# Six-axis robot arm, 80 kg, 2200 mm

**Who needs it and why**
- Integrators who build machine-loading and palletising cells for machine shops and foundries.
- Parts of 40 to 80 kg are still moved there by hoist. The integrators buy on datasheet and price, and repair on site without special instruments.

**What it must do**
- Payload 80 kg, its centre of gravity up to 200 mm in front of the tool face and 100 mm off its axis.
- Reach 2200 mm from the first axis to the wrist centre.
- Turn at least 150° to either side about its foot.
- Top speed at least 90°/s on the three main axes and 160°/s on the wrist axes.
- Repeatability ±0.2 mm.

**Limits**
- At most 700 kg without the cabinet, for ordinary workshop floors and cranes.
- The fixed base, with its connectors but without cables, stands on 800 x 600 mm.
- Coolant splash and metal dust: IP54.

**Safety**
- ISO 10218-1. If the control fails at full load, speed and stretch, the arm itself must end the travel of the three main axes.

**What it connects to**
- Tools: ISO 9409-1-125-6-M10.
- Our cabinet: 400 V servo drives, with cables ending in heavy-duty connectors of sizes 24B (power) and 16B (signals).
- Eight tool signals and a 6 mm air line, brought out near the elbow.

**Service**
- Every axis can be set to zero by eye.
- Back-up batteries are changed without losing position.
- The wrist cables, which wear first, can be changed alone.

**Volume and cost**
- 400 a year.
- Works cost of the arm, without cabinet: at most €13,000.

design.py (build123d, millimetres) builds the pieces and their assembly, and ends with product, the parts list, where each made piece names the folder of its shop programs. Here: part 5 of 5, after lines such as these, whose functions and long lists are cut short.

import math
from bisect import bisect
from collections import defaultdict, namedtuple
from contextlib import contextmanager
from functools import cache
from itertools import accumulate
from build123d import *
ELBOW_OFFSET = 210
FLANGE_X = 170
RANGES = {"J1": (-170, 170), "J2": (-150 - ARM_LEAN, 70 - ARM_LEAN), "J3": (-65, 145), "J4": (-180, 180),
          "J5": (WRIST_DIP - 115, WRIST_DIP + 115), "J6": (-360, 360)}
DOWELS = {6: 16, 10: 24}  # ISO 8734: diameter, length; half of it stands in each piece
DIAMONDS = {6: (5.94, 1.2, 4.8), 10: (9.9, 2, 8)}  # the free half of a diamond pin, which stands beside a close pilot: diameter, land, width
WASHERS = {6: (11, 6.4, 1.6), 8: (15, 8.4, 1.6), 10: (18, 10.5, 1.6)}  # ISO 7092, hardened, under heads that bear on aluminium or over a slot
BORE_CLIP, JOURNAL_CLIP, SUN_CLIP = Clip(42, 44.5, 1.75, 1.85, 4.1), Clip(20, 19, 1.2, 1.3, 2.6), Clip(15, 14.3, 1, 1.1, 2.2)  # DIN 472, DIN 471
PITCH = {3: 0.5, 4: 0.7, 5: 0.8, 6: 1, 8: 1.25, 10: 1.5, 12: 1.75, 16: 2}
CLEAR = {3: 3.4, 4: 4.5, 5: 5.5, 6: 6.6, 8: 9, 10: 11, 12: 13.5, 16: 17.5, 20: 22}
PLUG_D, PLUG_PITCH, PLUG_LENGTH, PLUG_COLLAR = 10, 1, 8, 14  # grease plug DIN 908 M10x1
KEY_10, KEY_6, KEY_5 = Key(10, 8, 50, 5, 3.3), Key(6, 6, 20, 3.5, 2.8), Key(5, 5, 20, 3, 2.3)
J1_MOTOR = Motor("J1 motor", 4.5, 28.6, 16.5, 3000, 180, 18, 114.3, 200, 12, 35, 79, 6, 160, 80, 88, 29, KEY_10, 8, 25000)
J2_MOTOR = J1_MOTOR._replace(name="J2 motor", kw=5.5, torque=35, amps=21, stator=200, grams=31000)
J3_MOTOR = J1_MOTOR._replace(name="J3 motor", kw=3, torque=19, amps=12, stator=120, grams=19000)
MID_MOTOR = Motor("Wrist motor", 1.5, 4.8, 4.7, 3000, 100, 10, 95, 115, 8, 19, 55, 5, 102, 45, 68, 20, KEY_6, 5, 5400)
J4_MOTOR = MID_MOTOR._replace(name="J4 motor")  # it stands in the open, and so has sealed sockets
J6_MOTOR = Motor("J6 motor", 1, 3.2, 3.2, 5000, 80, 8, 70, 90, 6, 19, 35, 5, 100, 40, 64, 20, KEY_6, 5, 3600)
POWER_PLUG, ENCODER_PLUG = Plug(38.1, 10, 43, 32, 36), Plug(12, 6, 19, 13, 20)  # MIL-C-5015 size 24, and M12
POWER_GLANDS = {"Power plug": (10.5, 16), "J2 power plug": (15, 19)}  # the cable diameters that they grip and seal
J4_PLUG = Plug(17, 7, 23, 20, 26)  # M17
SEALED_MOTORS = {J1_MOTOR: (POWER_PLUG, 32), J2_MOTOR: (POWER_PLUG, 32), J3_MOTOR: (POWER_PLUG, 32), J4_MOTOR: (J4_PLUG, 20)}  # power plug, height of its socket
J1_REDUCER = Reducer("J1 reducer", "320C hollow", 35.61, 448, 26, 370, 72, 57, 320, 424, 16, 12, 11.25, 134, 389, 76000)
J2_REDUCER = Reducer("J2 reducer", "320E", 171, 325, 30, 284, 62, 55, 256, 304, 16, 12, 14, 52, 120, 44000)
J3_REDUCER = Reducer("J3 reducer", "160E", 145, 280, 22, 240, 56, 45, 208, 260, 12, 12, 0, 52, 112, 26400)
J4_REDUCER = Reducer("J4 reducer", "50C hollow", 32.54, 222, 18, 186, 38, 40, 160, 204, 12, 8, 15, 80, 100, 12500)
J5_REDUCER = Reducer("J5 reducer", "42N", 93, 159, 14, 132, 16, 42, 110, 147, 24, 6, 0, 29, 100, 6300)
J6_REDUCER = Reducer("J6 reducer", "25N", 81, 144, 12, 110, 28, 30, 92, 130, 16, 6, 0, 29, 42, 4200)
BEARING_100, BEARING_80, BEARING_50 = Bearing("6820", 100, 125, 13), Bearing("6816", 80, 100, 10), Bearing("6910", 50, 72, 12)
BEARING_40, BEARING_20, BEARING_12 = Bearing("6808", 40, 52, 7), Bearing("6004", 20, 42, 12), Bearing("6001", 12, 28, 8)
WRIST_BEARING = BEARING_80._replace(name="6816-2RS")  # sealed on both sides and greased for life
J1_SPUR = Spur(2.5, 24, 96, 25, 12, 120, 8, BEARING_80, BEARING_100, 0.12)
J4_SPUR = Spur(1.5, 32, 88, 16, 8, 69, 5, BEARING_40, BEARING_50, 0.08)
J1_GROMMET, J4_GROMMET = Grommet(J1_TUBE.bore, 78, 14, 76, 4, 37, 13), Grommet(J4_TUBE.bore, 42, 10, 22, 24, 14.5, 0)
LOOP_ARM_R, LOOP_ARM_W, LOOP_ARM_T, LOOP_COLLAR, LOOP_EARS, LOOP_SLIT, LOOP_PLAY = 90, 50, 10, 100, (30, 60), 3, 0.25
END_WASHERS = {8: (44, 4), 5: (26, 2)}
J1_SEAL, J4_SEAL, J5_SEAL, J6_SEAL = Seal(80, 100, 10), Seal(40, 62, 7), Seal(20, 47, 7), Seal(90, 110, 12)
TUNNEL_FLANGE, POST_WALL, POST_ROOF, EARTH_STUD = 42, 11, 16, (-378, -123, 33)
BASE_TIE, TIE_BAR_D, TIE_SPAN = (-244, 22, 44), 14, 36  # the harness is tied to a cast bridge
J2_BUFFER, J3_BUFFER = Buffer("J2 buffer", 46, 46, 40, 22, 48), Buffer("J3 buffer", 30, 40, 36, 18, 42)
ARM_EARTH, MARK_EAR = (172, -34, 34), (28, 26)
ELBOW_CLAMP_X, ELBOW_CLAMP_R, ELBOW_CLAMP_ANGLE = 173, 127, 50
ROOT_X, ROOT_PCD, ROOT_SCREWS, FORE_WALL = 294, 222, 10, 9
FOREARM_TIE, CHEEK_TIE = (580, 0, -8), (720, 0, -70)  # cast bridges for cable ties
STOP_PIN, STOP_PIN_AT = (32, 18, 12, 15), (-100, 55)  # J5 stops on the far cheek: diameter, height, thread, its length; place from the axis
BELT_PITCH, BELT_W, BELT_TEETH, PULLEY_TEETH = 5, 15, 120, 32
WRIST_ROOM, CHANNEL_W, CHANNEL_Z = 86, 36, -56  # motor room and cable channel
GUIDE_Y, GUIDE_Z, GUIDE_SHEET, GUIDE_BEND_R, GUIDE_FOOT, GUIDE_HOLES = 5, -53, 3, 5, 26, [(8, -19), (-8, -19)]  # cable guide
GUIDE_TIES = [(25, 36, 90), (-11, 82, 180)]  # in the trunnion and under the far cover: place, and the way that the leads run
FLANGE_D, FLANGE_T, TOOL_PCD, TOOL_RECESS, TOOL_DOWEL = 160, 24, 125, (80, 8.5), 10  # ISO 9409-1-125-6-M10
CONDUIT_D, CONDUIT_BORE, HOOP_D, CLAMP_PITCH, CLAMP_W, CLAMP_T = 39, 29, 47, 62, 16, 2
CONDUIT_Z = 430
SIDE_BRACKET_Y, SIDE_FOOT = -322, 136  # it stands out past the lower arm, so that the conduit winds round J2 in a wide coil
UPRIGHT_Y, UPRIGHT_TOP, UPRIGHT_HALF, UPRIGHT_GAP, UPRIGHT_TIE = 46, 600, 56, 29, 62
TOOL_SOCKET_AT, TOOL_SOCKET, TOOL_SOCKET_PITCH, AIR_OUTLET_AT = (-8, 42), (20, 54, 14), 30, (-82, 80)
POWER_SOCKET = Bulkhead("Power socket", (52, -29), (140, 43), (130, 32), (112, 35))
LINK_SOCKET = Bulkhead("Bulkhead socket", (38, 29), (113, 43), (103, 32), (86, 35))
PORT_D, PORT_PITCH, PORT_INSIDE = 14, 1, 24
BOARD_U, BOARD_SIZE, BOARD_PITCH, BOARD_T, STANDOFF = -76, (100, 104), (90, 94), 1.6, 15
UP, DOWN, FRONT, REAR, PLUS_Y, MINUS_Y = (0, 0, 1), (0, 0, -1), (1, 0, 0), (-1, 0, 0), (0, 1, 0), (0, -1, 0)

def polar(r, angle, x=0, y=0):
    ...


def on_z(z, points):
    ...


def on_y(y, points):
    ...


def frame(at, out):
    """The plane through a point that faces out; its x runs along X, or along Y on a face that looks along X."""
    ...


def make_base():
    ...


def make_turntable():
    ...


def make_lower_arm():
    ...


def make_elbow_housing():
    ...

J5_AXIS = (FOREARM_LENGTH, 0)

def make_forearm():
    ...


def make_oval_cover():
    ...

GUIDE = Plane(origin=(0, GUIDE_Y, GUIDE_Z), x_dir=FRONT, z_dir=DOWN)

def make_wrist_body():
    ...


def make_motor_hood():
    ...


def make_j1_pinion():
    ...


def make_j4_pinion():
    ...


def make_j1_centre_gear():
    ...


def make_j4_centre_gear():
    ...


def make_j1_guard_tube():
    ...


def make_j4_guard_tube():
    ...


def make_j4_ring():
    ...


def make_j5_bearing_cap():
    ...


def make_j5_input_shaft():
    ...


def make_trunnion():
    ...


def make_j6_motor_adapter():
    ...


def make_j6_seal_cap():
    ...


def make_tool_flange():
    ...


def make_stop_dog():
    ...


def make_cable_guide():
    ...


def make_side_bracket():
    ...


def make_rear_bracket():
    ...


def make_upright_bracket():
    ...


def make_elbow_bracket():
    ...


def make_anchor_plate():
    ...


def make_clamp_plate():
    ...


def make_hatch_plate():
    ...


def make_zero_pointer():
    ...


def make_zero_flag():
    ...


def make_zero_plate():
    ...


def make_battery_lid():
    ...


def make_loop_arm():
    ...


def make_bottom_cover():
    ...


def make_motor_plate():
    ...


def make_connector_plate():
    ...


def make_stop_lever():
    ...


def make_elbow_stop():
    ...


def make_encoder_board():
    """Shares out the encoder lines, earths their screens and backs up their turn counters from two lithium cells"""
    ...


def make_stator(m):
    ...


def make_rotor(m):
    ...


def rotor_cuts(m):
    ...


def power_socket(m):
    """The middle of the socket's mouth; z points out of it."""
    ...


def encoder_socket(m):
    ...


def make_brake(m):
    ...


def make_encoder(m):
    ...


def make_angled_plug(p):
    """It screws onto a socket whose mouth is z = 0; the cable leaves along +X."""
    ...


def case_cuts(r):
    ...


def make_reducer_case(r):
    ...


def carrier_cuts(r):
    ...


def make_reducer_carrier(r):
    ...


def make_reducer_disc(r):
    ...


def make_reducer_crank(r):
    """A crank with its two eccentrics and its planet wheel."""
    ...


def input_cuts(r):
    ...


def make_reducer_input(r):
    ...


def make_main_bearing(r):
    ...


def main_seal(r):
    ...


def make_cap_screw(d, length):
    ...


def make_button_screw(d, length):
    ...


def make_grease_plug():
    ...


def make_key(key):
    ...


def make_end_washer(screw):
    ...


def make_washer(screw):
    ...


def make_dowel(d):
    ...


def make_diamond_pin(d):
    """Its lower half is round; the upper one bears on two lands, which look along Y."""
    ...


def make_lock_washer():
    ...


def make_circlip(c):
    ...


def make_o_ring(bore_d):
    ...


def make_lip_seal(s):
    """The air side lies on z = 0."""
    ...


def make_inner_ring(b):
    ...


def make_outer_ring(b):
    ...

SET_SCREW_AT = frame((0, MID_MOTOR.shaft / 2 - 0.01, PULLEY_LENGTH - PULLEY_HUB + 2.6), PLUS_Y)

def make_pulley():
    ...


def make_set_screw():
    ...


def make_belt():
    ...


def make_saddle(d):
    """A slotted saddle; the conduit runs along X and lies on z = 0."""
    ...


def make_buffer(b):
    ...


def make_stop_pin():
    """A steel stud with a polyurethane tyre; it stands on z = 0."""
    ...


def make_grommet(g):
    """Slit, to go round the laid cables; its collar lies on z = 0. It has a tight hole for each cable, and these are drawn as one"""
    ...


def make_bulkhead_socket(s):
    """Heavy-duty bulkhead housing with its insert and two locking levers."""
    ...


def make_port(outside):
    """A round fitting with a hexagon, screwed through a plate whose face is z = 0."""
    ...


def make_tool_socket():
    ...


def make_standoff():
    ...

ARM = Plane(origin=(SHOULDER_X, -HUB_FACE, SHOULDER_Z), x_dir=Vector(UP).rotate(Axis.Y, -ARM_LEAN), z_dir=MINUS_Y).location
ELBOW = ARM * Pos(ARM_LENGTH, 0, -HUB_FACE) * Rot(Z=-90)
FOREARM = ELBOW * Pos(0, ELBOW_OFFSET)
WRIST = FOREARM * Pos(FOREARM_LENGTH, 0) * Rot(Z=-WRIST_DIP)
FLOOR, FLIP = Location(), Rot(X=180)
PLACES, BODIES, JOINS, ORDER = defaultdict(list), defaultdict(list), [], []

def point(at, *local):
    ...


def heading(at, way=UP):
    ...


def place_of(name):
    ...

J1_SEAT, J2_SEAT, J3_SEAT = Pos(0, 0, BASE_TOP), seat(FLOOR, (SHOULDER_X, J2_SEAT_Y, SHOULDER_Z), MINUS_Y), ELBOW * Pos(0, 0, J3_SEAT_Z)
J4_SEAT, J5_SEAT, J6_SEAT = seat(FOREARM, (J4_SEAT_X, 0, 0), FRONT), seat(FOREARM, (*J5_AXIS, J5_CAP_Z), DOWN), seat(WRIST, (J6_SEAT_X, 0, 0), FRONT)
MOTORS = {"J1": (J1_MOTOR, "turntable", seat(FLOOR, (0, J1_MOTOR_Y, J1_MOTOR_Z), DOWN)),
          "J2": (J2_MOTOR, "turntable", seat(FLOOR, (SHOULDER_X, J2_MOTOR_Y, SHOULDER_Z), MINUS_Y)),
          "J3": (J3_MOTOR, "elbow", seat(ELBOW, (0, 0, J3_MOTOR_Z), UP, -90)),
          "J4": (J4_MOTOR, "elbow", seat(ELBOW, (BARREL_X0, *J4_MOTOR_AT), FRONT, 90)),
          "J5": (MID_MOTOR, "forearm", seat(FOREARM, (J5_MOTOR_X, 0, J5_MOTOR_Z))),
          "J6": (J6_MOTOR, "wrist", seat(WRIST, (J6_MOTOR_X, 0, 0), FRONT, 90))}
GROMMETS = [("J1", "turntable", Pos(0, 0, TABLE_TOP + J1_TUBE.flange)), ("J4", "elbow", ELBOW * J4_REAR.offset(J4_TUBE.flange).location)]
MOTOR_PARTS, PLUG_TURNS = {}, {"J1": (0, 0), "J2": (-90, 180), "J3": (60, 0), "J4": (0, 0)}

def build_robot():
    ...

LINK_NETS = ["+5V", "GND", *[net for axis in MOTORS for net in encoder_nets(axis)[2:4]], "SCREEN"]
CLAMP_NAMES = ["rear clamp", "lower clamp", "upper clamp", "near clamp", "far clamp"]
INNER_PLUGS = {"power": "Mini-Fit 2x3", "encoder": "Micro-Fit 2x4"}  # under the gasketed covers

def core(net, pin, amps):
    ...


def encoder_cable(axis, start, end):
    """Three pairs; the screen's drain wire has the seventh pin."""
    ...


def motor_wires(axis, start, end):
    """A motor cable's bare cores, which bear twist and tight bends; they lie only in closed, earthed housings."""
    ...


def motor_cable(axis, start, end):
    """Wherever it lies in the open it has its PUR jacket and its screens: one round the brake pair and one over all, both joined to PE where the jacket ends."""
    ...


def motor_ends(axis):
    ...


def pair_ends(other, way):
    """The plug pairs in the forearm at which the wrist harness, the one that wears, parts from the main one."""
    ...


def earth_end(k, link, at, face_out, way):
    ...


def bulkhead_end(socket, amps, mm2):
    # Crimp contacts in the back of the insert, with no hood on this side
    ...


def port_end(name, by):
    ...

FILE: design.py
def main_harness():
    arm, elbow, forearm = [lambda *local, link=link: point(link, *local) for link in (ARM, ELBOW, FOREARM)]
    tool = PLACES["Tool socket"][0]
    ends = {"power": bulkhead_end(POWER_SOCKET, 40, 10), "air in": port_end("Air coupling-2", "fitting"), "air out": port_end("Air coupling-1", "fitting"),
            "tool in": port_end("Signal socket-1", "M12 8"),  # its shell takes the tool cable's screen
            "tool out": {"on": "Tool socket-1", "by": "Micro-Fit 2x4", "fitted_in_place": True, "at": point(tool, 0, TOOL_SOCKET[1] / 2, TOOL_SOCKET[2] / 2),
                         "out": heading(tool, PLUS_Y), "row": heading(tool, FRONT)},
            "earth": earth_end(1, FLOOR, EARTH_STUD, REAR, PLUS_Y), "arm earth": earth_end(2, ARM, ARM_EARTH, UP, (0.8, 0.6, 0)), **pair_ends("Wrist harness", -1)}
    wires, cables = [["PE", "power.PE", "earth.1", "10 mm2 green-yellow flex 600 V"], ["PE", "power.PE2", "arm earth.1", "1.5 mm2 green-yellow flex 600 V"]], []
    for axis, (m, _, _) in MOTORS.items():
        power, encoder = [f"{kind} pair" if axis == "J6" else f"{axis} {kind}" for kind in INNER_PLUGS]
        ends |= ({} if axis == "J6" else motor_ends(axis)) | {f"{axis} board": {"board": "Encoder board-1", "ref": axis, "keyed": "numbered sleeves"}}
        wires += motor_wires(axis, "power", "J1 strip") + ([] if m in SEALED_MOTORS else motor_wires(axis, "J4 strip", power))
        cables += [motor_cable(axis, "J1 strip", power if m in SEALED_MOTORS else "J4 strip"), encoder_cable(axis, f"{axis} board", encoder)]
    cables += [{"kind": "8x0.14 screened robot cable", "d": 5, "from": "tool in", "to": "tool out", "cores": [core(f"TOOL{pin}", pin, 1) for pin in range(1, 9)]},
               {"kind": "PU hose 6x4 black", "d": 6, "from": "air in", "to": "air out"}]
    holds = {name: {"by": f"Conduit clamp-{k + 1}", "at": point(at, CLAMP_W / 2 - 2, 0, CONDUIT_D / 2), "along": heading(at, FRONT)}
             for k, (name, at) in enumerate(zip(CLAMP_NAMES, PLACES["Conduit clamp"]))}
    holds |= {"base tie": {"tie": "Base-1", "at": point(Pos(BASE_TIE), 0, -22, 0), "along": (1, -0.1, -0.25)},
              "loop tie": {"tie": "Loop arm-1", "at": point(place_of("Loop arm-1"), 0, -LOOP_ARM_R, -16), "along": FRONT},
              "upright tie": {"tie": "Upright bracket-1", "at": point(place_of("Upright bracket-1"), 0, -26, UPRIGHT_TIE), "along": UP},
              "elbow fork": {"at": elbow(30, 130, -94), "along": heading(ELBOW, (-1, 0.25, 0.6))},
              "elbow tie": {"tie": "Elbow bracket-1", "at": elbow(-12, ELBOW_OFFSET, -4), "along": heading(ELBOW, FRONT)},
              "forearm tie": {"tie": "Forearm-1", "at": point(FOREARM * Pos(FOREARM_TIE), 0, 0, -13), "along": heading(FOREARM, FRONT)}}
    for (axis, body, at), g, onward, jacket in zip(GROMMETS, (J1_GROMMET, J4_GROMMET), (UP, DOWN), (170, 20)):  # the motor cables' jackets end inside the tubes
        way = heading(at, onward)
        holds[f"{axis} grommet"] = {"by": f"{axis} grommet-1", "after": f"{axis} grommet-1", "at": point(at, 0, g.offset, (g.high - g.deep) / 2), "along": way}
        ends[f"{axis} strip"] = {"by": "strip", "body": body, "at": point(at, 0, g.offset, -jacket), "along": way}
    bare = [["power", 195, "base tie"], ["air in", 230, "base tie"], ["tool in", 192, "base tie"], ["earth", 125, "power"],
            ["J1 strip", 166, "J1 grommet", 67.5, "upright tie"],
            ["upright tie", 340, [-25, 15, 545], [-150, 30, 577], "J1 power"],
            ["upright tie", 383, [45, 14, 535], [115, 40, 535], [160, 140, 570], "J2 power"],
            ["far clamp", 265, elbow(160, 140, -170), elbow(85, 130, -225), "J3 power"],
            ["elbow fork", 200, elbow(-26, 146, -98), elbow(-46, 190, -154), "J4 power"],
            ["elbow tie", 80, "J4 grommet", 27, "J4 strip"],
            *[[f"{axis} board", length, "base tie"] for axis, length in zip(MOTORS, (205, 185, 180) * 2)],
            ["upright tie", 315, [-5, 20, 550], [-45, 30, 625], "J1 encoder"],
            ["upright tie", 572, [45, 18, 530], [115, 40, 525], [135, 230, 505], [235, 321, 495], "J2 encoder"],
            ["lower clamp", 150, arm(198, 14, 72), arm(206, -8, 44), "arm earth"],
            ["far clamp", 280, elbow(165, 150, -165), elbow(120, 90, -228), "J3 encoder"],
            ["elbow fork", 210, elbow(-40, 148, -92), elbow(-76, 195, -128), "J4 encoder"],
            ["elbow fork", 290, elbow(-60, 170, -45), elbow(-75, 225, 0), elbow(-40, 255, 16), "tool out"],
            ["elbow fork", 125, elbow(-8, 160, -72), "air out"],
            ["forearm tie", 110, "J5 encoder"], ["forearm tie", 75, "encoder pair"]]
    coil = [(*polar(r, 225 + 45 * k), z) for k, (r, z) in enumerate(zip(range(118, 82, -4), range(28, 106, 9)))]  # one free turn, which opens and closes with J1
    sleeved = [["base tie", 860, *coil, "loop tie", 265, [48, -55, 92], [25, -8, 92], [-6, 8, 140], "J1 strip"],
               ["elbow fork", 235, elbow(-50, 155, -55), elbow(-78, 190, -22), elbow(-50, 208, -5), "elbow tie"],
               ["J4 strip", 500, forearm(ROOT_X, 0, 0), "forearm tie"],
               ["forearm tie", 95, "J5 power"], ["forearm tie", 75, "power pair"]]
    hoops = [(x, SIDE_BRACKET_Y - HOOP_D / 2) for x in (-70, 0, 25, 75, 125)]  # the conduit slides in the side hoops as J2 turns
    conduit = ["upright tie", 395, [-20, 20, 515], [-90, 16, 545], [-170, -6, 495],
               "rear clamp", 930, *on_z(CONDUIT_Z, [(-210, -240), (-154, -326), *hoops]), [205, -334, 448], [262, -302, 510], [288, -248, 595],
               "lower clamp", 675, arm(450, 66, 76),
               "upper clamp", 530, elbow(20, 20, 226), elbow(100, 125, 226), elbow(160, 230, 180),
               "near clamp", 372, elbow(ELBOW_CLAMP_X, 362, 0), elbow(ELBOW_CLAMP_X, 320, -110), "far clamp", 214, elbow(155, 150, -143), elbow(92, 122, -125), "elbow fork"]
    return {"name": "Main harness", "after": "Encoder plug-4", "ends": ends, "holds": holds, "wires": wires, "cables": cables,
            "runs": [*bare, *({"via": run, "cover": "sleeve"} for run in sleeved), {"via": conduit, "cover": f"conduit {CONDUIT_BORE}"}]}


def wrist_harness():
    """It is tied on both sides of J5; between those ties a loop round the axis winds and unwinds in the far cover."""
    guide, forearm = WRIST * GUIDE.location, lambda *local: point(FOREARM, *local)
    holds = {name: {"tie": "Cable guide-1", "at": point(guide, x, GUIDE_Y, z), "along": heading(guide, *on_y(0, [polar(-1, way)]))}
             for name, (x, z, way) in zip(("trunnion tie", "axis tie"), GUIDE_TIES)}
    holds["cheek tie"] = {"tie": "Forearm-1", "at": point(FOREARM * Pos(CHEEK_TIE), 0, 0, -12.5), "along": heading(FOREARM, FRONT)}
    spiral = [(72, -90, -128), (72, -45, -132), (72, 0, -135), (66, 40, -135), (42, 72, -135)]
    turn = [forearm(*polar(r, angle, *J5_AXIS), z) for r, angle, z in spiral]
    channel = [point(WRIST, x, 0, CHANNEL_Z + 8) for x in (-30, -80)]
    loop = ["cheek tie", 505, forearm(790, -20, -122), forearm(870, -60, -128), *turn, "axis tie", 67, "trunnion tie"]
    return {"name": "Wrist harness", "after": "Encoder plug-4", "ends": pair_ends("Main harness", 1) | motor_ends("J6"), "holds": holds,
            "wires": motor_wires("J6", "power pair", "J6 power"), "cables": [encoder_cable("J6", "encoder pair", "J6 encoder")],
            "runs": [["encoder pair", 75, "cheek tie"], ["trunnion tie", 200, *channel, "J6 encoder"],
                     *({"via": run, "cover": "sleeve"} for run in (["power pair", 75, "cheek tie"], loop, ["trunnion tie", 195, *channel, "J6 power"]))]}


def harnesses():
    link = {"name": "Encoder link", "after": "@connector plate", "ends": {"signal": bulkhead_end(LINK_SOCKET, 16, 4), "board": {"board": "Encoder board-1", "ref": "J7"}},
            "runs": [["signal", 220, [-325, -10, 105], [-315, 50, 70], "board"]],
            "cables": [{"kind": "15x0.14 screened twisted-pair cable", "d": 7, "from": "signal", "to": "board",
                        "cores": [core(net, pin, 0.6 if pin < 3 else 0.02) for pin, net in enumerate(LINK_NETS, 1)]}]}
    return [main_harness(), wrist_harness(), link]


# ---------------------------------------------------------------- parts list, joints and drives

BLUE, BLACK = "#2060ff paint", "#2b2b2b paint"
MADE = [  # material, finish, pieces
    ("cast iron", BLUE, ["Base"]),
    ("ductile iron", BLUE, ["Turntable", "Lower arm", "Elbow housing"]),
    ("aluminium A356", BLUE, ["Forearm", "Oval cover", "Wrist body"]),
    ("aluminium A356", BLACK, ["Motor hood"]),
    ("aluminium 6061-T6", BLUE, ["J4 ring", "J6 seal cap"]),
    ("aluminium 6061-T6", "aluminium", ["J5 bearing cap", "J6 motor adapter"]),
    ("case-hardening steel 16MnCr5", "ground steel", ["J1 pinion", "J4 pinion", "J1 centre gear", "J4 centre gear"]),
    ("steel C45", "blackened steel", ["J1 guard tube", "J4 guard tube", "Trunnion", "Elbow stop"]),
    ("alloy steel 42CrMo4", "blackened steel", ["Stop dog"]),
    ("structural steel S355", "blackened steel", ["Stop lever"]),
    ("alloy steel 42CrMo4", "ground steel", ["J5 input shaft"]),
    ("alloy steel 42CrMo4", "nickel", ["Tool flange"]),
    ("structural steel S355", BLACK, ["Side bracket", "Rear bracket", "Upright bracket", "Elbow bracket"]),
    ("mild steel S235", BLACK, ["Anchor plate", "Clamp plate", "Cable guide"]),
    ("mild steel S235", "blackened steel", ["Zero pointer", "Zero plate", "Zero flag", "Motor plate", "Loop arm"]),
    ("mild steel S235", BLUE, ["Hatch plate", "Connector plate", "Battery lid", "Bottom cover"]),
    ("FR4", "green", ["Encoder board"])]
MOTOR_SHARES = {"stator": 0.52, "rotor": 0.24, "brake": 0.22, "encoder": 0.02}  # of a unit's mass
REDUCER_SHARES = {"case": 0.3, "carrier": 0.514, "disc": 0.055, "crank": 0.008, "bearing": 0.014, "input": 0.022, "seal": 0.002}
REDUCERS = {"J1": J1_REDUCER, "J2": J2_REDUCER, "J3": J3_REDUCER, "J4": J4_REDUCER, "J5": J5_REDUCER, "J6": J6_REDUCER}
LINKS = ["base", "turntable", "lower arm", "elbow", "forearm", "wrist", "flange"]
AXES = {"J1": J1_SEAT, "J2": J2_SEAT, "J3": J3_SEAT, "J4": J4_SEAT, "J5": J5_SEAT * FLIP, "J6": J6_SEAT}
# Rated torque is what the motor holds without end (motor x ratio x 0.8); the reducers' lower life ratings apply to a cycle's mean torque.
# Peak torque is within the reducer's limit for starting and stopping. N m, and degrees a second
RATINGS = {"J1": (3000, 6000, 120), "J2": (4750, 7800, 100), "J3": (2200, 3900, 120), "J4": (340, 1000, 180), "J5": (350, 1000, 180), "J6": (200, 600, 250)}


def bought(name, material, finish, grams, threads=(), **more):
    return {"bought": name, "material": material, "finish": finish, "grams": round(grams, 1), "threads": list(threads), **more}


def thread(male, d, pitch, at, length):
    """A thread that runs down from a place."""
    return {"male": male, "d": d, "pitch": pitch, "from": point(at, 0, 0, 0), "to": point(at, 0, 0, -length)}


def tapped(cuts):
    return [thread(False, cut.size, cut.inner, frame(at, cut.out).location, cut.depth) for cut in cuts.values() if cut.kind == "tap" for at in cut.at]


def parts_list():
    pieces = {name: {"folder": name.lower().replace(" ", "_"), "material": material, "finish": finish} for material, finish, names in MADE for name in names}
    for m in (J1_MOTOR, J2_MOTOR, J3_MOTOR, J4_MOTOR, MID_MOTOR, J6_MOTOR):
        unit = f"AC servo motor {m.frame} frame, 400 V {m.kw} kW, {m.torque} N m at {m.amps} A, up to {m.rpm} rpm, with shaft seal, 24 V brake and absolute encoder"
        unit += ", IP65 sockets" * (m in SEALED_MOTORS)
        threads = {"rotor": tapped(rotor_cuts(m))}
        if m in SEALED_MOTORS:
            threads |= {part: [thread(True, plug.thread, 1, socket(m).location, plug.grip)]
                        for part, plug, socket in (("brake", SEALED_MOTORS[m][0], power_socket), ("encoder", ENCODER_PLUG, encoder_socket))}
        for part, share in MOTOR_SHARES.items():
            pieces[f"{m.name} {part}"] = bought(unit, "steel", "bright steel" if part == "rotor" else BLACK, share * m.grams, threads.get(part, ()))
    for r in REDUCERS.values():
        unit, threads = f"cycloidal reducer {r.size}, ratio {r.ratio}", {"case": tapped(case_cuts(r)), "carrier": tapped(carrier_cuts(r)), "input": tapped(input_cuts(r))}
        for part, share in REDUCER_SHARES.items():
            finish = {"case": BLUE, "carrier": BLUE if r is J1_REDUCER else "ground steel", "seal": "black rubber"}.get(part, "ground steel")
            pieces[f"{r.name} {part}"] = bought(unit, "rubber NBR" if part == "seal" else "bearing steel", finish, share * r.grams, threads.get(part, ()))
    for b, grams in ((BEARING_100, 310), (BEARING_80, 150), (WRIST_BEARING, 150), (BEARING_50, 130), (BEARING_40, 32), (BEARING_20, 68), (BEARING_12, 22)):
        kind = "thin section bearing" if b.name.startswith("68") else "deep groove ball bearing"
        unit = f"{kind} {b.bore} x {b.od} x {b.width}, radial, clearance C3" + ", 2RS: two contact seals, greased for life" * (b is WRIST_BEARING)
        for part, share in (("inner", 0.22), ("outer", 0.78)):
            pieces[f"Bearing {b.name} {part} ring"] = bought(unit, "bearing steel", "ground steel", share * grams)
    for c in (BORE_CLIP, JOURNAL_CLIP, SUN_CLIP):
        kind = "bore circlip DIN 472" if c.groove > c.d else "shaft circlip DIN 471"
        pieces[f"Circlip {c.d}"] = bought(f"{kind} {c.d} x {c.thick}", "spring steel", "blackened steel", c.d * c.thick * c.wide / 50, flexible=True)
    for d, length in DOWELS.items():
        pieces[f"Dowel {d}"] = bought(f"hardened dowel ISO 8734 {d} m6 x {length}", "bearing steel", "ground steel", d * d * length / 162)
    for d, (head, land, _) in DIAMONDS.items():
        pieces[f"Diamond pin {d}"] = bought(f"hardened diamond locating pin {d} m6 x {DOWELS[d]}, head {head} with lands of {land}", "bearing steel", "ground steel",
                                            d * d * DOWELS[d] / 200)
    for screw, (od, hole, thick) in WASHERS.items():
        pieces[f"Washer {screw}"] = bought(f"hardened washer ISO 7092 {hole} x {od} x {thick}, 300 HV", "steel C45", "zinc steel", od * od * thick / 240)
    for b in (J2_BUFFER, J3_BUFFER):
        pieces[b.name] = bought(f"polyurethane block buffer {b.high} x {b.wide} x {b.thick}, 92 Shore A, on a bonded steel plate", "rubber", "black rubber",
                                b.high * b.wide * b.thick / 600)
    for s in (J1_SEAL, J4_SEAL, J5_SEAL, J6_SEAL):
        pieces[f"Shaft seal {s.bore}"] = bought(f"rotary shaft seal {s.bore} x {s.od} x {s.width}, type A, nbr", "rubber NBR", "black rubber", s.od / 2)
    for axis, g in (("J1", J1_GROMMET), ("J4", J4_GROMMET)):
        pieces[f"{axis} grommet"] = bought(f"slit multi-cable sealing grommet for a bore of {g.bore}, IP65", "rubber NBR", "black rubber", g.bore ** 2 * g.deep / 1000)
    for k in (KEY_10, KEY_6, KEY_5):
        pieces[f"Key {k.width}"] = bought(f"parallel key DIN6885 A {k.width} x {k.height} x {k.length}", "steel C45", "bright steel", k.width * k.height * k.length / 135)
    for screw, (od, thick) in END_WASHERS.items():
        pieces[f"End washer {screw}"] = bought(f"shaft end washer {CLEAR[screw]} x {od} x {thick}", "steel C45", "blackened steel", od * od * thick / 170)
    for name in PLACES:
        kind, _, size = name.rpartition(" ")
        if standard := {"Screw": "ISO4762", "Button screw": "ISO7380", "O-ring": "ORING"}.get(kind):
            pieces[name] = {"bought": f"{standard} {size}", "finish": "black rubber" if kind == "O-ring" else "zinc steel"}
    port = [thread(True, PORT_D, PORT_PITCH, Location(), PORT_INSIDE)]
    return pieces | {
        "Earth screw": {"bought": "ISO4762 M6x10", "finish": "zinc steel"},
        "Lock washer": bought("serrated lock washer DIN 6798 A 6.4", "spring steel", "zinc steel", 0.4),
        "Set screw": {"bought": "ISO4026 M4x8"},
        "Grease plug": bought("screw plug M10x1 with captive NBR seal, hexagon socket 5", "mild steel S235", "zinc steel", 7,
                              [thread(True, PLUG_D, PLUG_PITCH, Location(), PLUG_LENGTH)]),
        "Pulley": bought(f"timing pulley HTD 5M, {PULLEY_TEETH} teeth, for {BELT_W} mm, bore {MID_MOTOR.shaft} with keyway", "steel C45", "zinc steel", 295,
                         [thread(False, 4, PITCH[4], SET_SCREW_AT.offset(9.5).location, 9.5)]),
        "Belt": bought(f"timing belt HTD {BELT_TEETH * BELT_PITCH}-5M-{BELT_W}", "rubber CR", "black rubber", 35),
        "Stop pin": bought("stop bolt M12 with a polyurethane tyre 32 x 18, hexagon socket 8", "steel C45", "black rubber", 55,
                           [thread(True, STOP_PIN[2], PITCH[STOP_PIN[2]], Location(), STOP_PIN[3])]),
        "Conduit clamp": bought(f"saddle clamp for conduit {CONDUIT_D}", "stainless steel 304", "stainless steel", 23),
        "Side hoop": bought(f"steel hoop {HOOP_D} with rounded edges", "stainless steel 304", "stainless steel", 25),
        **{name: bought(f"angled motor plug MIL-C-5015 24-10, 7 poles, 46 A 500 V, IP65, screen gland for cables of {low} to {high}", "aluminium A380", "nickel", 170,
                        [thread(False, POWER_PLUG.thread, 1, Location(), POWER_PLUG.grip)]) for name, (low, high) in POWER_GLANDS.items()},
        "J4 power plug": bought("angled motor plug M17, 7 poles, 14 A 630 V, IP67, screen gland for cables of 6 to 10", "zinc", BLACK, 60,
                                [thread(False, J4_PLUG.thread, 1, Location(), J4_PLUG.grip)]),
        "Encoder plug": bought("angled encoder plug M12, 8 poles, screened", "zinc", "nickel", 25, [thread(False, ENCODER_PLUG.thread, 1, Location(), ENCODER_PLUG.grip)]),
        "Power socket": bought("heavy-duty modular bulkhead socket 24B, 12 poles of 40 A, 24 of 16 A and two earth terminals, 500 V", "aluminium A380", "grey paint", 380),
        "Bulkhead socket": bought("heavy-duty bulkhead socket 16B, 40 poles and earth, 16 A 500 V", "aluminium A380", "grey paint", 240),
        "Air coupling": bought("push-in bulkhead union for 6 mm hose, M14x1", "brass C360", "nickel", 24, port),
        "Signal socket": bought("panel feed-through M12, 8 poles, screened, M14x1", "brass C360", "nickel", 22, port),
        "Tool socket": bought("tool signal coupler, 8 poles, with mounting ears", "PA6", "white plastic", 14),
        "Standoff": bought(f"male-female hexagon standoff M3 x {STANDOFF} + 4", "brass C360", "brass", 2,
                           [thread(True, 3, PITCH[3], Location(), 4), thread(False, 3, PITCH[3], Pos(0, 0, STANDOFF), 7)])}


def hinge(name, on, moves, at, **more):
    return {"name": name, "type": "hinge", "on": on, "moves": moves, "at": point(at, 0, 0, 0), "axis": heading(at), **more}


def joints():
    main = [hinge(axis, LINKS[k], LINKS[k + 1], at, range=RANGES[axis]) for k, (axis, at) in enumerate(AXES.items())]
    stages = [hinge(name, on, name, AXES[name[:2]]) for name, on in (("J1 gear", "turntable"), ("J4 gear", "elbow"), ("J5 input", "forearm"))]
    return main + stages + [hinge(f"{axis} rotor", body, f"{axis} rotor", at) for axis, (_, body, at) in MOTORS.items()]


def couples():
    """The J1 input rides on the reducer's output, and the J3 reducer turns its case."""
    inputs = {"J1": ("J1 gear", J1_REDUCER.ratio - 1), "J2": ("J2 rotor", J2_REDUCER.ratio), "J3": ("J3 rotor", -J3_REDUCER.ratio),
              "J4": ("J4 gear", J4_REDUCER.ratio), "J5": ("J5 input", J5_REDUCER.ratio), "J6": ("J6 rotor", J6_REDUCER.ratio)}
    return [*({"follows": follows, "drive": axis, "ratio": ratio, "between": [f"{axis} reducer input-1", f"{axis} reducer crank-1"], "unit": True}
              for axis, (follows, ratio) in inputs.items()),
            {"follows": "J1 rotor", "drive": "J1 gear", "ratio": J1_SPUR.wheel / J1_SPUR.pinion, "between": ["J1 pinion-1", "J1 centre gear-1"]},
            {"follows": "J4 rotor", "drive": "J4 gear", "ratio": -J4_SPUR.wheel / J4_SPUR.pinion, "between": ["J4 pinion-1", "J4 centre gear-1"]},
            {"follows": "J5 rotor", "drive": "J5 input", "between": ["Pulley-1", "Pulley-2"], "belt": "Belt-1"}]


def pose(*angles):
    return dict(zip(AXES, angles))


def copies(name, piece):
    return [at * piece for at in PLACES[name]]


if __name__ == "__main__":
    build_robot()
    assembly = Compound(children=[
        *copies("Base", make_base()),  # Base
        *copies("Stop lever", make_stop_lever()),  # Stop lever
        *copies("J1 centre gear", make_j1_centre_gear()),  # J1 centre gear
        *copies("Turntable", make_turntable()),  # Turntable
        *copies("Stop dog", make_stop_dog()),  # Stop dog
        *copies("J1 guard tube", make_j1_guard_tube()),  # J1 guard tube
        *copies("Upright bracket", make_upright_bracket()),  # Upright bracket
        *copies("J1 pinion", make_j1_pinion()),  # J1 pinion
        *copies("Side bracket", make_side_bracket()),  # Side bracket
        *copies("Rear bracket", make_rear_bracket()),  # Rear bracket
        *copies("Zero pointer", make_zero_pointer()),  # Zero pointer
        *copies("Lower arm", make_lower_arm()),  # Lower arm
        *copies("Elbow housing", make_elbow_housing()),  # Elbow housing
        *copies("Elbow stop", make_elbow_stop()),  # Elbow stop
        *copies("J4 centre gear", make_j4_centre_gear()),  # J4 centre gear
        *copies("J4 guard tube", make_j4_guard_tube()),  # J4 guard tube
        *copies("J4 pinion", make_j4_pinion()),  # J4 pinion
        *copies("Elbow bracket", make_elbow_bracket()),  # Elbow bracket
        *copies("J4 ring", make_j4_ring()),  # J4 ring
        *copies("Forearm", make_forearm()),  # Forearm
        *copies("Zero flag", make_zero_flag()),  # Zero flag
        *copies("Wrist body", make_wrist_body()),  # Wrist body
        *copies("Trunnion", make_trunnion()),  # Trunnion
        *copies("J5 bearing cap", make_j5_bearing_cap()),  # J5 bearing cap
        *copies("J5 input shaft", make_j5_input_shaft()),  # J5 input shaft
        *copies("Motor plate", make_motor_plate()),  # Motor plate
        *copies("J6 motor adapter", make_j6_motor_adapter()),  # J6 motor adapter
        *copies("J6 seal cap", make_j6_seal_cap()),  # J6 seal cap
        *copies("Tool flange", make_tool_flange()),  # Tool flange
        *copies("Anchor plate", make_anchor_plate()),  # Anchor plate
        *copies("Clamp plate", make_clamp_plate()),  # Clamp plate
        *copies("Connector plate", make_connector_plate()),  # Connector plate
        *copies("Encoder board", make_encoder_board()),  # Encoder board
        *copies("Oval cover", make_oval_cover()),  # Oval cover
        *copies("Hatch plate", make_hatch_plate()),  # Hatch plate
        *copies("Motor hood", make_motor_hood()),  # Motor hood
        *copies("Zero plate", make_zero_plate()),  # Zero plate
        *copies("Battery lid", make_battery_lid()),  # Battery lid
        *copies("Bottom cover", make_bottom_cover()),  # Bottom cover
        *copies("Loop arm", make_loop_arm()),  # Loop arm
        *copies("Cable guide", make_cable_guide()),  # Cable guide
        *copies("J1 motor stator", make_stator(J1_MOTOR)),  # J1 motor stator
        *copies("J1 motor brake", make_brake(J1_MOTOR)),  # J1 motor brake
        *copies("J1 motor encoder", make_encoder(J1_MOTOR)),  # J1 motor encoder
        *copies("J1 motor rotor", make_rotor(J1_MOTOR)),  # J1 motor rotor
        *copies("J2 motor stator", make_stator(J2_MOTOR)),  # J2 motor stator
        *copies("J2 motor brake", make_brake(J2_MOTOR)),  # J2 motor brake
        *copies("J2 motor encoder", make_encoder(J2_MOTOR)),  # J2 motor encoder
        *copies("J2 motor rotor", make_rotor(J2_MOTOR)),  # J2 motor rotor
        *copies("J3 motor stator", make_stator(J3_MOTOR)),  # J3 motor stator
        *copies("J3 motor brake", make_brake(J3_MOTOR)),  # J3 motor brake
        *copies("J3 motor encoder", make_encoder(J3_MOTOR)),  # J3 motor encoder
        *copies("J3 motor rotor", make_rotor(J3_MOTOR)),  # J3 motor rotor
        *copies("J4 motor stator", make_stator(J4_MOTOR)),  # J4 motor stator
        *copies("J4 motor brake", make_brake(J4_MOTOR)),  # J4 motor brake
        *copies("J4 motor encoder", make_encoder(J4_MOTOR)),  # J4 motor encoder
        *copies("J4 motor rotor", make_rotor(J4_MOTOR)),  # J4 motor rotor
        *copies("Wrist motor stator", make_stator(MID_MOTOR)),  # Wrist motor stator
        *copies("Wrist motor brake", make_brake(MID_MOTOR)),  # Wrist motor brake
        *copies("Wrist motor encoder", make_encoder(MID_MOTOR)),  # Wrist motor encoder
        *copies("Wrist motor rotor", make_rotor(MID_MOTOR)),  # Wrist motor rotor
        *copies("J6 motor stator", make_stator(J6_MOTOR)),  # J6 motor stator
        *copies("J6 motor brake", make_brake(J6_MOTOR)),  # J6 motor brake
        *copies("J6 motor encoder", make_encoder(J6_MOTOR)),  # J6 motor encoder
        *copies("J6 motor rotor", make_rotor(J6_MOTOR)),  # J6 motor rotor
        *copies("J1 reducer case", make_reducer_case(J1_REDUCER)),  # J1 reducer case
        *copies("J1 reducer bearing", make_main_bearing(J1_REDUCER)),  # J1 reducer bearing
        *copies("J1 reducer seal", make_lip_seal(main_seal(J1_REDUCER))),  # J1 reducer seal
        *copies("J1 reducer carrier", make_reducer_carrier(J1_REDUCER)),  # J1 reducer carrier
        *copies("J1 reducer disc", make_reducer_disc(J1_REDUCER)),  # J1 reducer disc
        *copies("J1 reducer crank", make_reducer_crank(J1_REDUCER)),  # J1 reducer crank
        *copies("J1 reducer input", make_reducer_input(J1_REDUCER)),  # J1 reducer input
        *copies("J2 reducer case", make_reducer_case(J2_REDUCER)),  # J2 reducer case
        *copies("J2 reducer bearing", make_main_bearing(J2_REDUCER)),  # J2 reducer bearing
        *copies("J2 reducer seal", make_lip_seal(main_seal(J2_REDUCER))),  # J2 reducer seal
        *copies("J2 reducer carrier", make_reducer_carrier(J2_REDUCER)),  # J2 reducer carrier
        *copies("J2 reducer disc", make_reducer_disc(J2_REDUCER)),  # J2 reducer disc
        *copies("J2 reducer crank", make_reducer_crank(J2_REDUCER)),  # J2 reducer crank
        *copies("J2 reducer input", make_reducer_input(J2_REDUCER)),  # J2 reducer input
        *copies("J3 reducer case", make_reducer_case(J3_REDUCER)),  # J3 reducer case
        *copies("J3 reducer bearing", make_main_bearing(J3_REDUCER)),  # J3 reducer bearing
        *copies("J3 reducer seal", make_lip_seal(main_seal(J3_REDUCER))),  # J3 reducer seal
        *copies("J3 reducer carrier", make_reducer_carrier(J3_REDUCER)),  # J3 reducer carrier
        *copies("J3 reducer disc", make_reducer_disc(J3_REDUCER)),  # J3 reducer disc
        *copies("J3 reducer crank", make_reducer_crank(J3_REDUCER)),  # J3 reducer crank
        *copies("J3 reducer input", make_reducer_input(J3_REDUCER)),  # J3 reducer input
        *copies("J4 reducer case", make_reducer_case(J4_REDUCER)),  # J4 reducer case
        *copies("J4 reducer bearing", make_main_bearing(J4_REDUCER)),  # J4 reducer bearing
        *copies("J4 reducer seal", make_lip_seal(main_seal(J4_REDUCER))),  # J4 reducer seal
        *copies("J4 reducer carrier", make_reducer_carrier(J4_REDUCER)),  # J4 reducer carrier
        *copies("J4 reducer disc", make_reducer_disc(J4_REDUCER)),  # J4 reducer disc
        *copies("J4 reducer crank", make_reducer_crank(J4_REDUCER)),  # J4 reducer crank
        *copies("J4 reducer input", make_reducer_input(J4_REDUCER)),  # J4 reducer input
        *copies("J5 reducer case", make_reducer_case(J5_REDUCER)),  # J5 reducer case
        *copies("J5 reducer bearing", make_main_bearing(J5_REDUCER)),  # J5 reducer bearing
        *copies("J5 reducer seal", make_lip_seal(main_seal(J5_REDUCER))),  # J5 reducer seal
        *copies("J5 reducer carrier", make_reducer_carrier(J5_REDUCER)),  # J5 reducer carrier
        *copies("J5 reducer disc", make_reducer_disc(J5_REDUCER)),  # J5 reducer disc
        *copies("J5 reducer crank", make_reducer_crank(J5_REDUCER)),  # J5 reducer crank
        *copies("J5 reducer input", make_reducer_input(J5_REDUCER)),  # J5 reducer input
        *copies("J6 reducer case", make_reducer_case(J6_REDUCER)),  # J6 reducer case
        *copies("J6 reducer bearing", make_main_bearing(J6_REDUCER)),  # J6 reducer bearing
        *copies("J6 reducer seal", make_lip_seal(main_seal(J6_REDUCER))),  # J6 reducer seal
        *copies("J6 reducer carrier", make_reducer_carrier(J6_REDUCER)),  # J6 reducer carrier
        *copies("J6 reducer disc", make_reducer_disc(J6_REDUCER)),  # J6 reducer disc
        *copies("J6 reducer crank", make_reducer_crank(J6_REDUCER)),  # J6 reducer crank
        *copies("J6 reducer input", make_reducer_input(J6_REDUCER)),  # J6 reducer input
        *copies("Bearing 6816 outer ring", make_outer_ring(BEARING_80)),  # Bearing 6816 outer ring
        *copies("Bearing 6816 inner ring", make_inner_ring(BEARING_80)),  # Bearing 6816 inner ring
        *copies("Bearing 6808 outer ring", make_outer_ring(BEARING_40)),  # Bearing 6808 outer ring
        *copies("Bearing 6808 inner ring", make_inner_ring(BEARING_40)),  # Bearing 6808 inner ring
        *copies("Bearing 6820 outer ring", make_outer_ring(BEARING_100)),  # Bearing 6820 outer ring
        *copies("Bearing 6820 inner ring", make_inner_ring(BEARING_100)),  # Bearing 6820 inner ring
        *copies("Bearing 6910 outer ring", make_outer_ring(BEARING_50)),  # Bearing 6910 outer ring
        *copies("Bearing 6910 inner ring", make_inner_ring(BEARING_50)),  # Bearing 6910 inner ring
        *copies("Bearing 6816-2RS outer ring", make_outer_ring(WRIST_BEARING)),  # Bearing 6816-2RS outer ring
        *copies("Bearing 6816-2RS inner ring", make_inner_ring(WRIST_BEARING)),  # Bearing 6816-2RS inner ring
        *copies("Bearing 6004 outer ring", make_outer_ring(BEARING_20)),  # Bearing 6004 outer ring
        *copies("Bearing 6004 inner ring", make_inner_ring(BEARING_20)),  # Bearing 6004 inner ring
        *copies("Bearing 6001 outer ring", make_outer_ring(BEARING_12)),  # Bearing 6001 outer ring
        *copies("Bearing 6001 inner ring", make_inner_ring(BEARING_12)),  # Bearing 6001 inner ring
        *copies("Shaft seal 80", make_lip_seal(J1_SEAL)),  # Shaft seal 80
        *copies("Shaft seal 40", make_lip_seal(J4_SEAL)),  # Shaft seal 40
        *copies("Shaft seal 20", make_lip_seal(J5_SEAL)),  # Shaft seal 20
        *copies("Shaft seal 90", make_lip_seal(J6_SEAL)),  # Shaft seal 90
        *copies("Key 10", make_key(KEY_10)),  # Key 10
        *copies("Key 6", make_key(KEY_6)),  # Key 6
        *copies("Key 5", make_key(KEY_5)),  # Key 5
        *copies("End washer 8", make_end_washer(8)),  # End washer 8
        *copies("End washer 5", make_end_washer(5)),  # End washer 5
        *copies("Grease plug", make_grease_plug()),  # Grease plug
        *copies("J1 grommet", make_grommet(J1_GROMMET)),  # J1 grommet
        *copies("J4 grommet", make_grommet(J4_GROMMET)),  # J4 grommet
        *copies("Washer 6", make_washer(6)),  # Washer 6
        *copies("Washer 8", make_washer(8)),  # Washer 8
        *copies("Washer 10", make_washer(10)),  # Washer 10

        *copies("J2 buffer", make_buffer(J2_BUFFER)),  # J2 buffer
        *copies("J3 buffer", make_buffer(J3_BUFFER)),  # J3 buffer
        *copies("Stop pin", make_stop_pin()),  # Stop pin
        *copies("Dowel 10", make_dowel(10)),  # Dowel 10
        *copies("Dowel 6", make_dowel(6)),  # Dowel 6
        *copies("Diamond pin 10", make_diamond_pin(10)),  # Diamond pin 10
        *copies("Diamond pin 6", make_diamond_pin(6)),  # Diamond pin 6
        *copies("Tool socket", make_tool_socket()),  # Tool socket
        *copies("Air coupling", make_port(16)),  # Air coupling
        *copies("Circlip 42", make_circlip(BORE_CLIP)),  # Circlip 42
        *copies("Circlip 20", make_circlip(JOURNAL_CLIP)),  # Circlip 20
        *copies("Circlip 15", make_circlip(SUN_CLIP)),  # Circlip 15
        *copies("Pulley", make_pulley()),  # Pulley
        *copies("Set screw", make_set_screw()),  # Set screw
        *copies("Belt", make_belt()),  # Belt
        *copies("Conduit clamp", make_saddle(CONDUIT_D)),  # Conduit clamp
        *copies("Side hoop", make_saddle(HOOP_D)),  # Side hoop
        *copies("Power plug", make_angled_plug(POWER_PLUG)),  # Power plug
        *copies("J2 power plug", make_angled_plug(POWER_PLUG)),  # J2 power plug
        *copies("J4 power plug", make_angled_plug(J4_PLUG)),  # J4 power plug
        *copies("Encoder plug", make_angled_plug(ENCODER_PLUG)),  # Encoder plug
        *copies("Lock washer", make_lock_washer()),  # Lock washer
        *copies("Earth screw", make_cap_screw(6, 10)),  # Earth screw
        *copies("Power socket", make_bulkhead_socket(POWER_SOCKET)),  # Power socket
        *copies("Bulkhead socket", make_bulkhead_socket(LINK_SOCKET)),  # Bulkhead socket
        *copies("Signal socket", make_port(12)),  # Signal socket
        *copies("Standoff", make_standoff()),  # Standoff
        *copies("O-ring 12x2", make_o_ring(12)),  # O-ring 12x2
        *copies("O-ring 20x2", make_o_ring(20)),  # O-ring 20x2
        *copies("O-ring 40x2", make_o_ring(40)),  # O-ring 40x2
        *copies("O-ring 74x2", make_o_ring(74)),  # O-ring 74x2
        *copies("O-ring 82x2", make_o_ring(82)),  # O-ring 82x2
        *copies("O-ring 90x2", make_o_ring(90)),  # O-ring 90x2
        *copies("O-ring 98x2", make_o_ring(98)),  # O-ring 98x2
        *copies("O-ring 106x2", make_o_ring(106)),  # O-ring 106x2
        *copies("O-ring 110x2", make_o_ring(110)),  # O-ring 110x2
        *copies("O-ring 118x2", make_o_ring(118)),  # O-ring 118x2
        *copies("O-ring 128x2", make_o_ring(128)),  # O-ring 128x2
        *copies("O-ring 182x2", make_o_ring(182)),  # O-ring 182x2
        *copies("O-ring 236x2", make_o_ring(236)),  # O-ring 236x2
        *copies("O-ring 280x2", make_o_ring(280)),  # O-ring 280x2
        *copies("O-ring 366x2", make_o_ring(366)),  # O-ring 366x2
        *copies("O-ring 387x2", make_o_ring(387)),  # O-ring 387x2
        *copies("Screw M3x6", make_cap_screw(3, 6)),  # Screw M3x6
        *copies("Screw M4x8", make_cap_screw(4, 8)),  # Screw M4x8
        *copies("Screw M4x10", make_cap_screw(4, 10)),  # Screw M4x10
        *copies("Screw M4x16", make_cap_screw(4, 16)),  # Screw M4x16
        *copies("Screw M4x20", make_cap_screw(4, 20)),  # Screw M4x20
        *copies("Screw M5x12", make_cap_screw(5, 12)),  # Screw M5x12
        *copies("Screw M5x16", make_cap_screw(5, 16)),  # Screw M5x16
        *copies("Screw M5x30", make_cap_screw(5, 30)),  # Screw M5x30
        *copies("Screw M6x8", make_cap_screw(6, 8)),  # Screw M6x8
        *copies("Screw M6x16", make_cap_screw(6, 16)),  # Screw M6x16
        *copies("Screw M6x20", make_cap_screw(6, 20)),  # Screw M6x20
        *copies("Screw M6x55", make_cap_screw(6, 55)),  # Screw M6x55
        *copies("Screw M6x80", make_cap_screw(6, 80)),  # Screw M6x80
        *copies("Screw M8x20", make_cap_screw(8, 20)),  # Screw M8x20
        *copies("Screw M8x30", make_cap_screw(8, 30)),  # Screw M8x30
        *copies("Screw M8x35", make_cap_screw(8, 35)),  # Screw M8x35
        *copies("Screw M8x40", make_cap_screw(8, 40)),  # Screw M8x40
        *copies("Screw M8x45", make_cap_screw(8, 45)),  # Screw M8x45
        *copies("Screw M8x50", make_cap_screw(8, 50)),  # Screw M8x50
        *copies("Screw M8x55", make_cap_screw(8, 55)),  # Screw M8x55
        *copies("Screw M10x35", make_cap_screw(10, 35)),  # Screw M10x35
        *copies("Screw M10x45", make_cap_screw(10, 45)),  # Screw M10x45
        *copies("Screw M12x35", make_cap_screw(12, 35)),  # Screw M12x35
        *copies("Screw M12x40", make_cap_screw(12, 40)),  # Screw M12x40
        *copies("Screw M12x45", make_cap_screw(12, 45)),  # Screw M12x45
        *copies("Screw M12x50", make_cap_screw(12, 50)),  # Screw M12x50
        *copies("Screw M12x65", make_cap_screw(12, 65)),  # Screw M12x65
        *copies("Screw M16x40", make_cap_screw(16, 40)),  # Screw M16x40
        *copies("Screw M16x50", make_cap_screw(16, 50)),  # Screw M16x50
        *copies("Screw M16x90", make_cap_screw(16, 90)),  # Screw M16x90
        *copies("Screw M16x100", make_cap_screw(16, 100)),  # Screw M16x100
        *copies("Button screw M4x6", make_button_screw(4, 6)),  # Button screw M4x6
        *copies("Button screw M5x10", make_button_screw(5, 10)),  # Button screw M5x10
    ])
    product = {
        "name": "Six-axis handling robot, 80 kg, 2200 mm",
        "yearly": 400,
        "pieces": parts_list(),
        "bodies": dict(BODIES),
        "joins": JOINS,
        "joints": joints(),
        "couples": couples(),
        "drives": [{"joint": axis, "by": [MOTOR_PARTS[axis]["stator"], MOTOR_PARTS[axis]["rotor"]], "rated": rated, "peak": peak, "speed": speed, "brake": True}
                   for axis, (rated, peak, speed) in RATINGS.items()],
        "tools": [{"on": "Tool flange-1", "at": point(WRIST, FLANGE_X, 0, 0), "payload_kg": 80}],
        "order": ORDER,
        # The cabinet holds the six drives with their fuses, the 24 V and 5 V supplies and the stop circuit, which cuts the drives and drops the brakes.
        # Power socket: from each drive U, V, W at 400 V and PE, and from its brake output 24 V, 1 A, by one screened cable to each motor.
        # Rated and peak amps: J1 16.5 and 31, J2 21 and 34, J3 12 and 21 on the 40 A contacts; J4 4.7 and 14, J5 4.7 and 13, J6 3.2 and 9 on the 16 A ones.
        # Bulkhead socket: 5 V, 0.6 A and six data pairs, by the encoder link to the board, and from there by a screened cable to each encoder.
        # The screens meet on the board, whose brass standoffs earth them on the connector plate.
        # Either of the board's two cells gives the encoders 3.6 V while the cabinet is off, so they are changed one at a time.
        # Eight tool signals and an air hose end at the elbow.
        # Earth: base and lower arm have their own screws, the connector plate the socket's frame, each other link its motor's PE wire.
        "harnesses": harnesses(),
        "show": [
            {"move": pose(-40, -65, 5, 0, 35, 0), "seconds": 1.4},
            {"move": pose(-40, -35, 10, 0, 0, 90), "seconds": 1},
            {"move": pose(60, -30, 15, 90, 45, 180), "seconds": 1.6},
            {"move": pose(60, -55, 40, 90, 85, -180), "seconds": 1.8},
            {"move": pose(0, 0, 0, 0, 0, 0), "seconds": 1.4}],
        "stands": False,
        "mounted": ["Base-1"],
        "spec": {"grams": 550000,
                 "volts": 400, "mates": [["Tool flange-1", f"PCD {TOOL_PCD}"]]},
    }
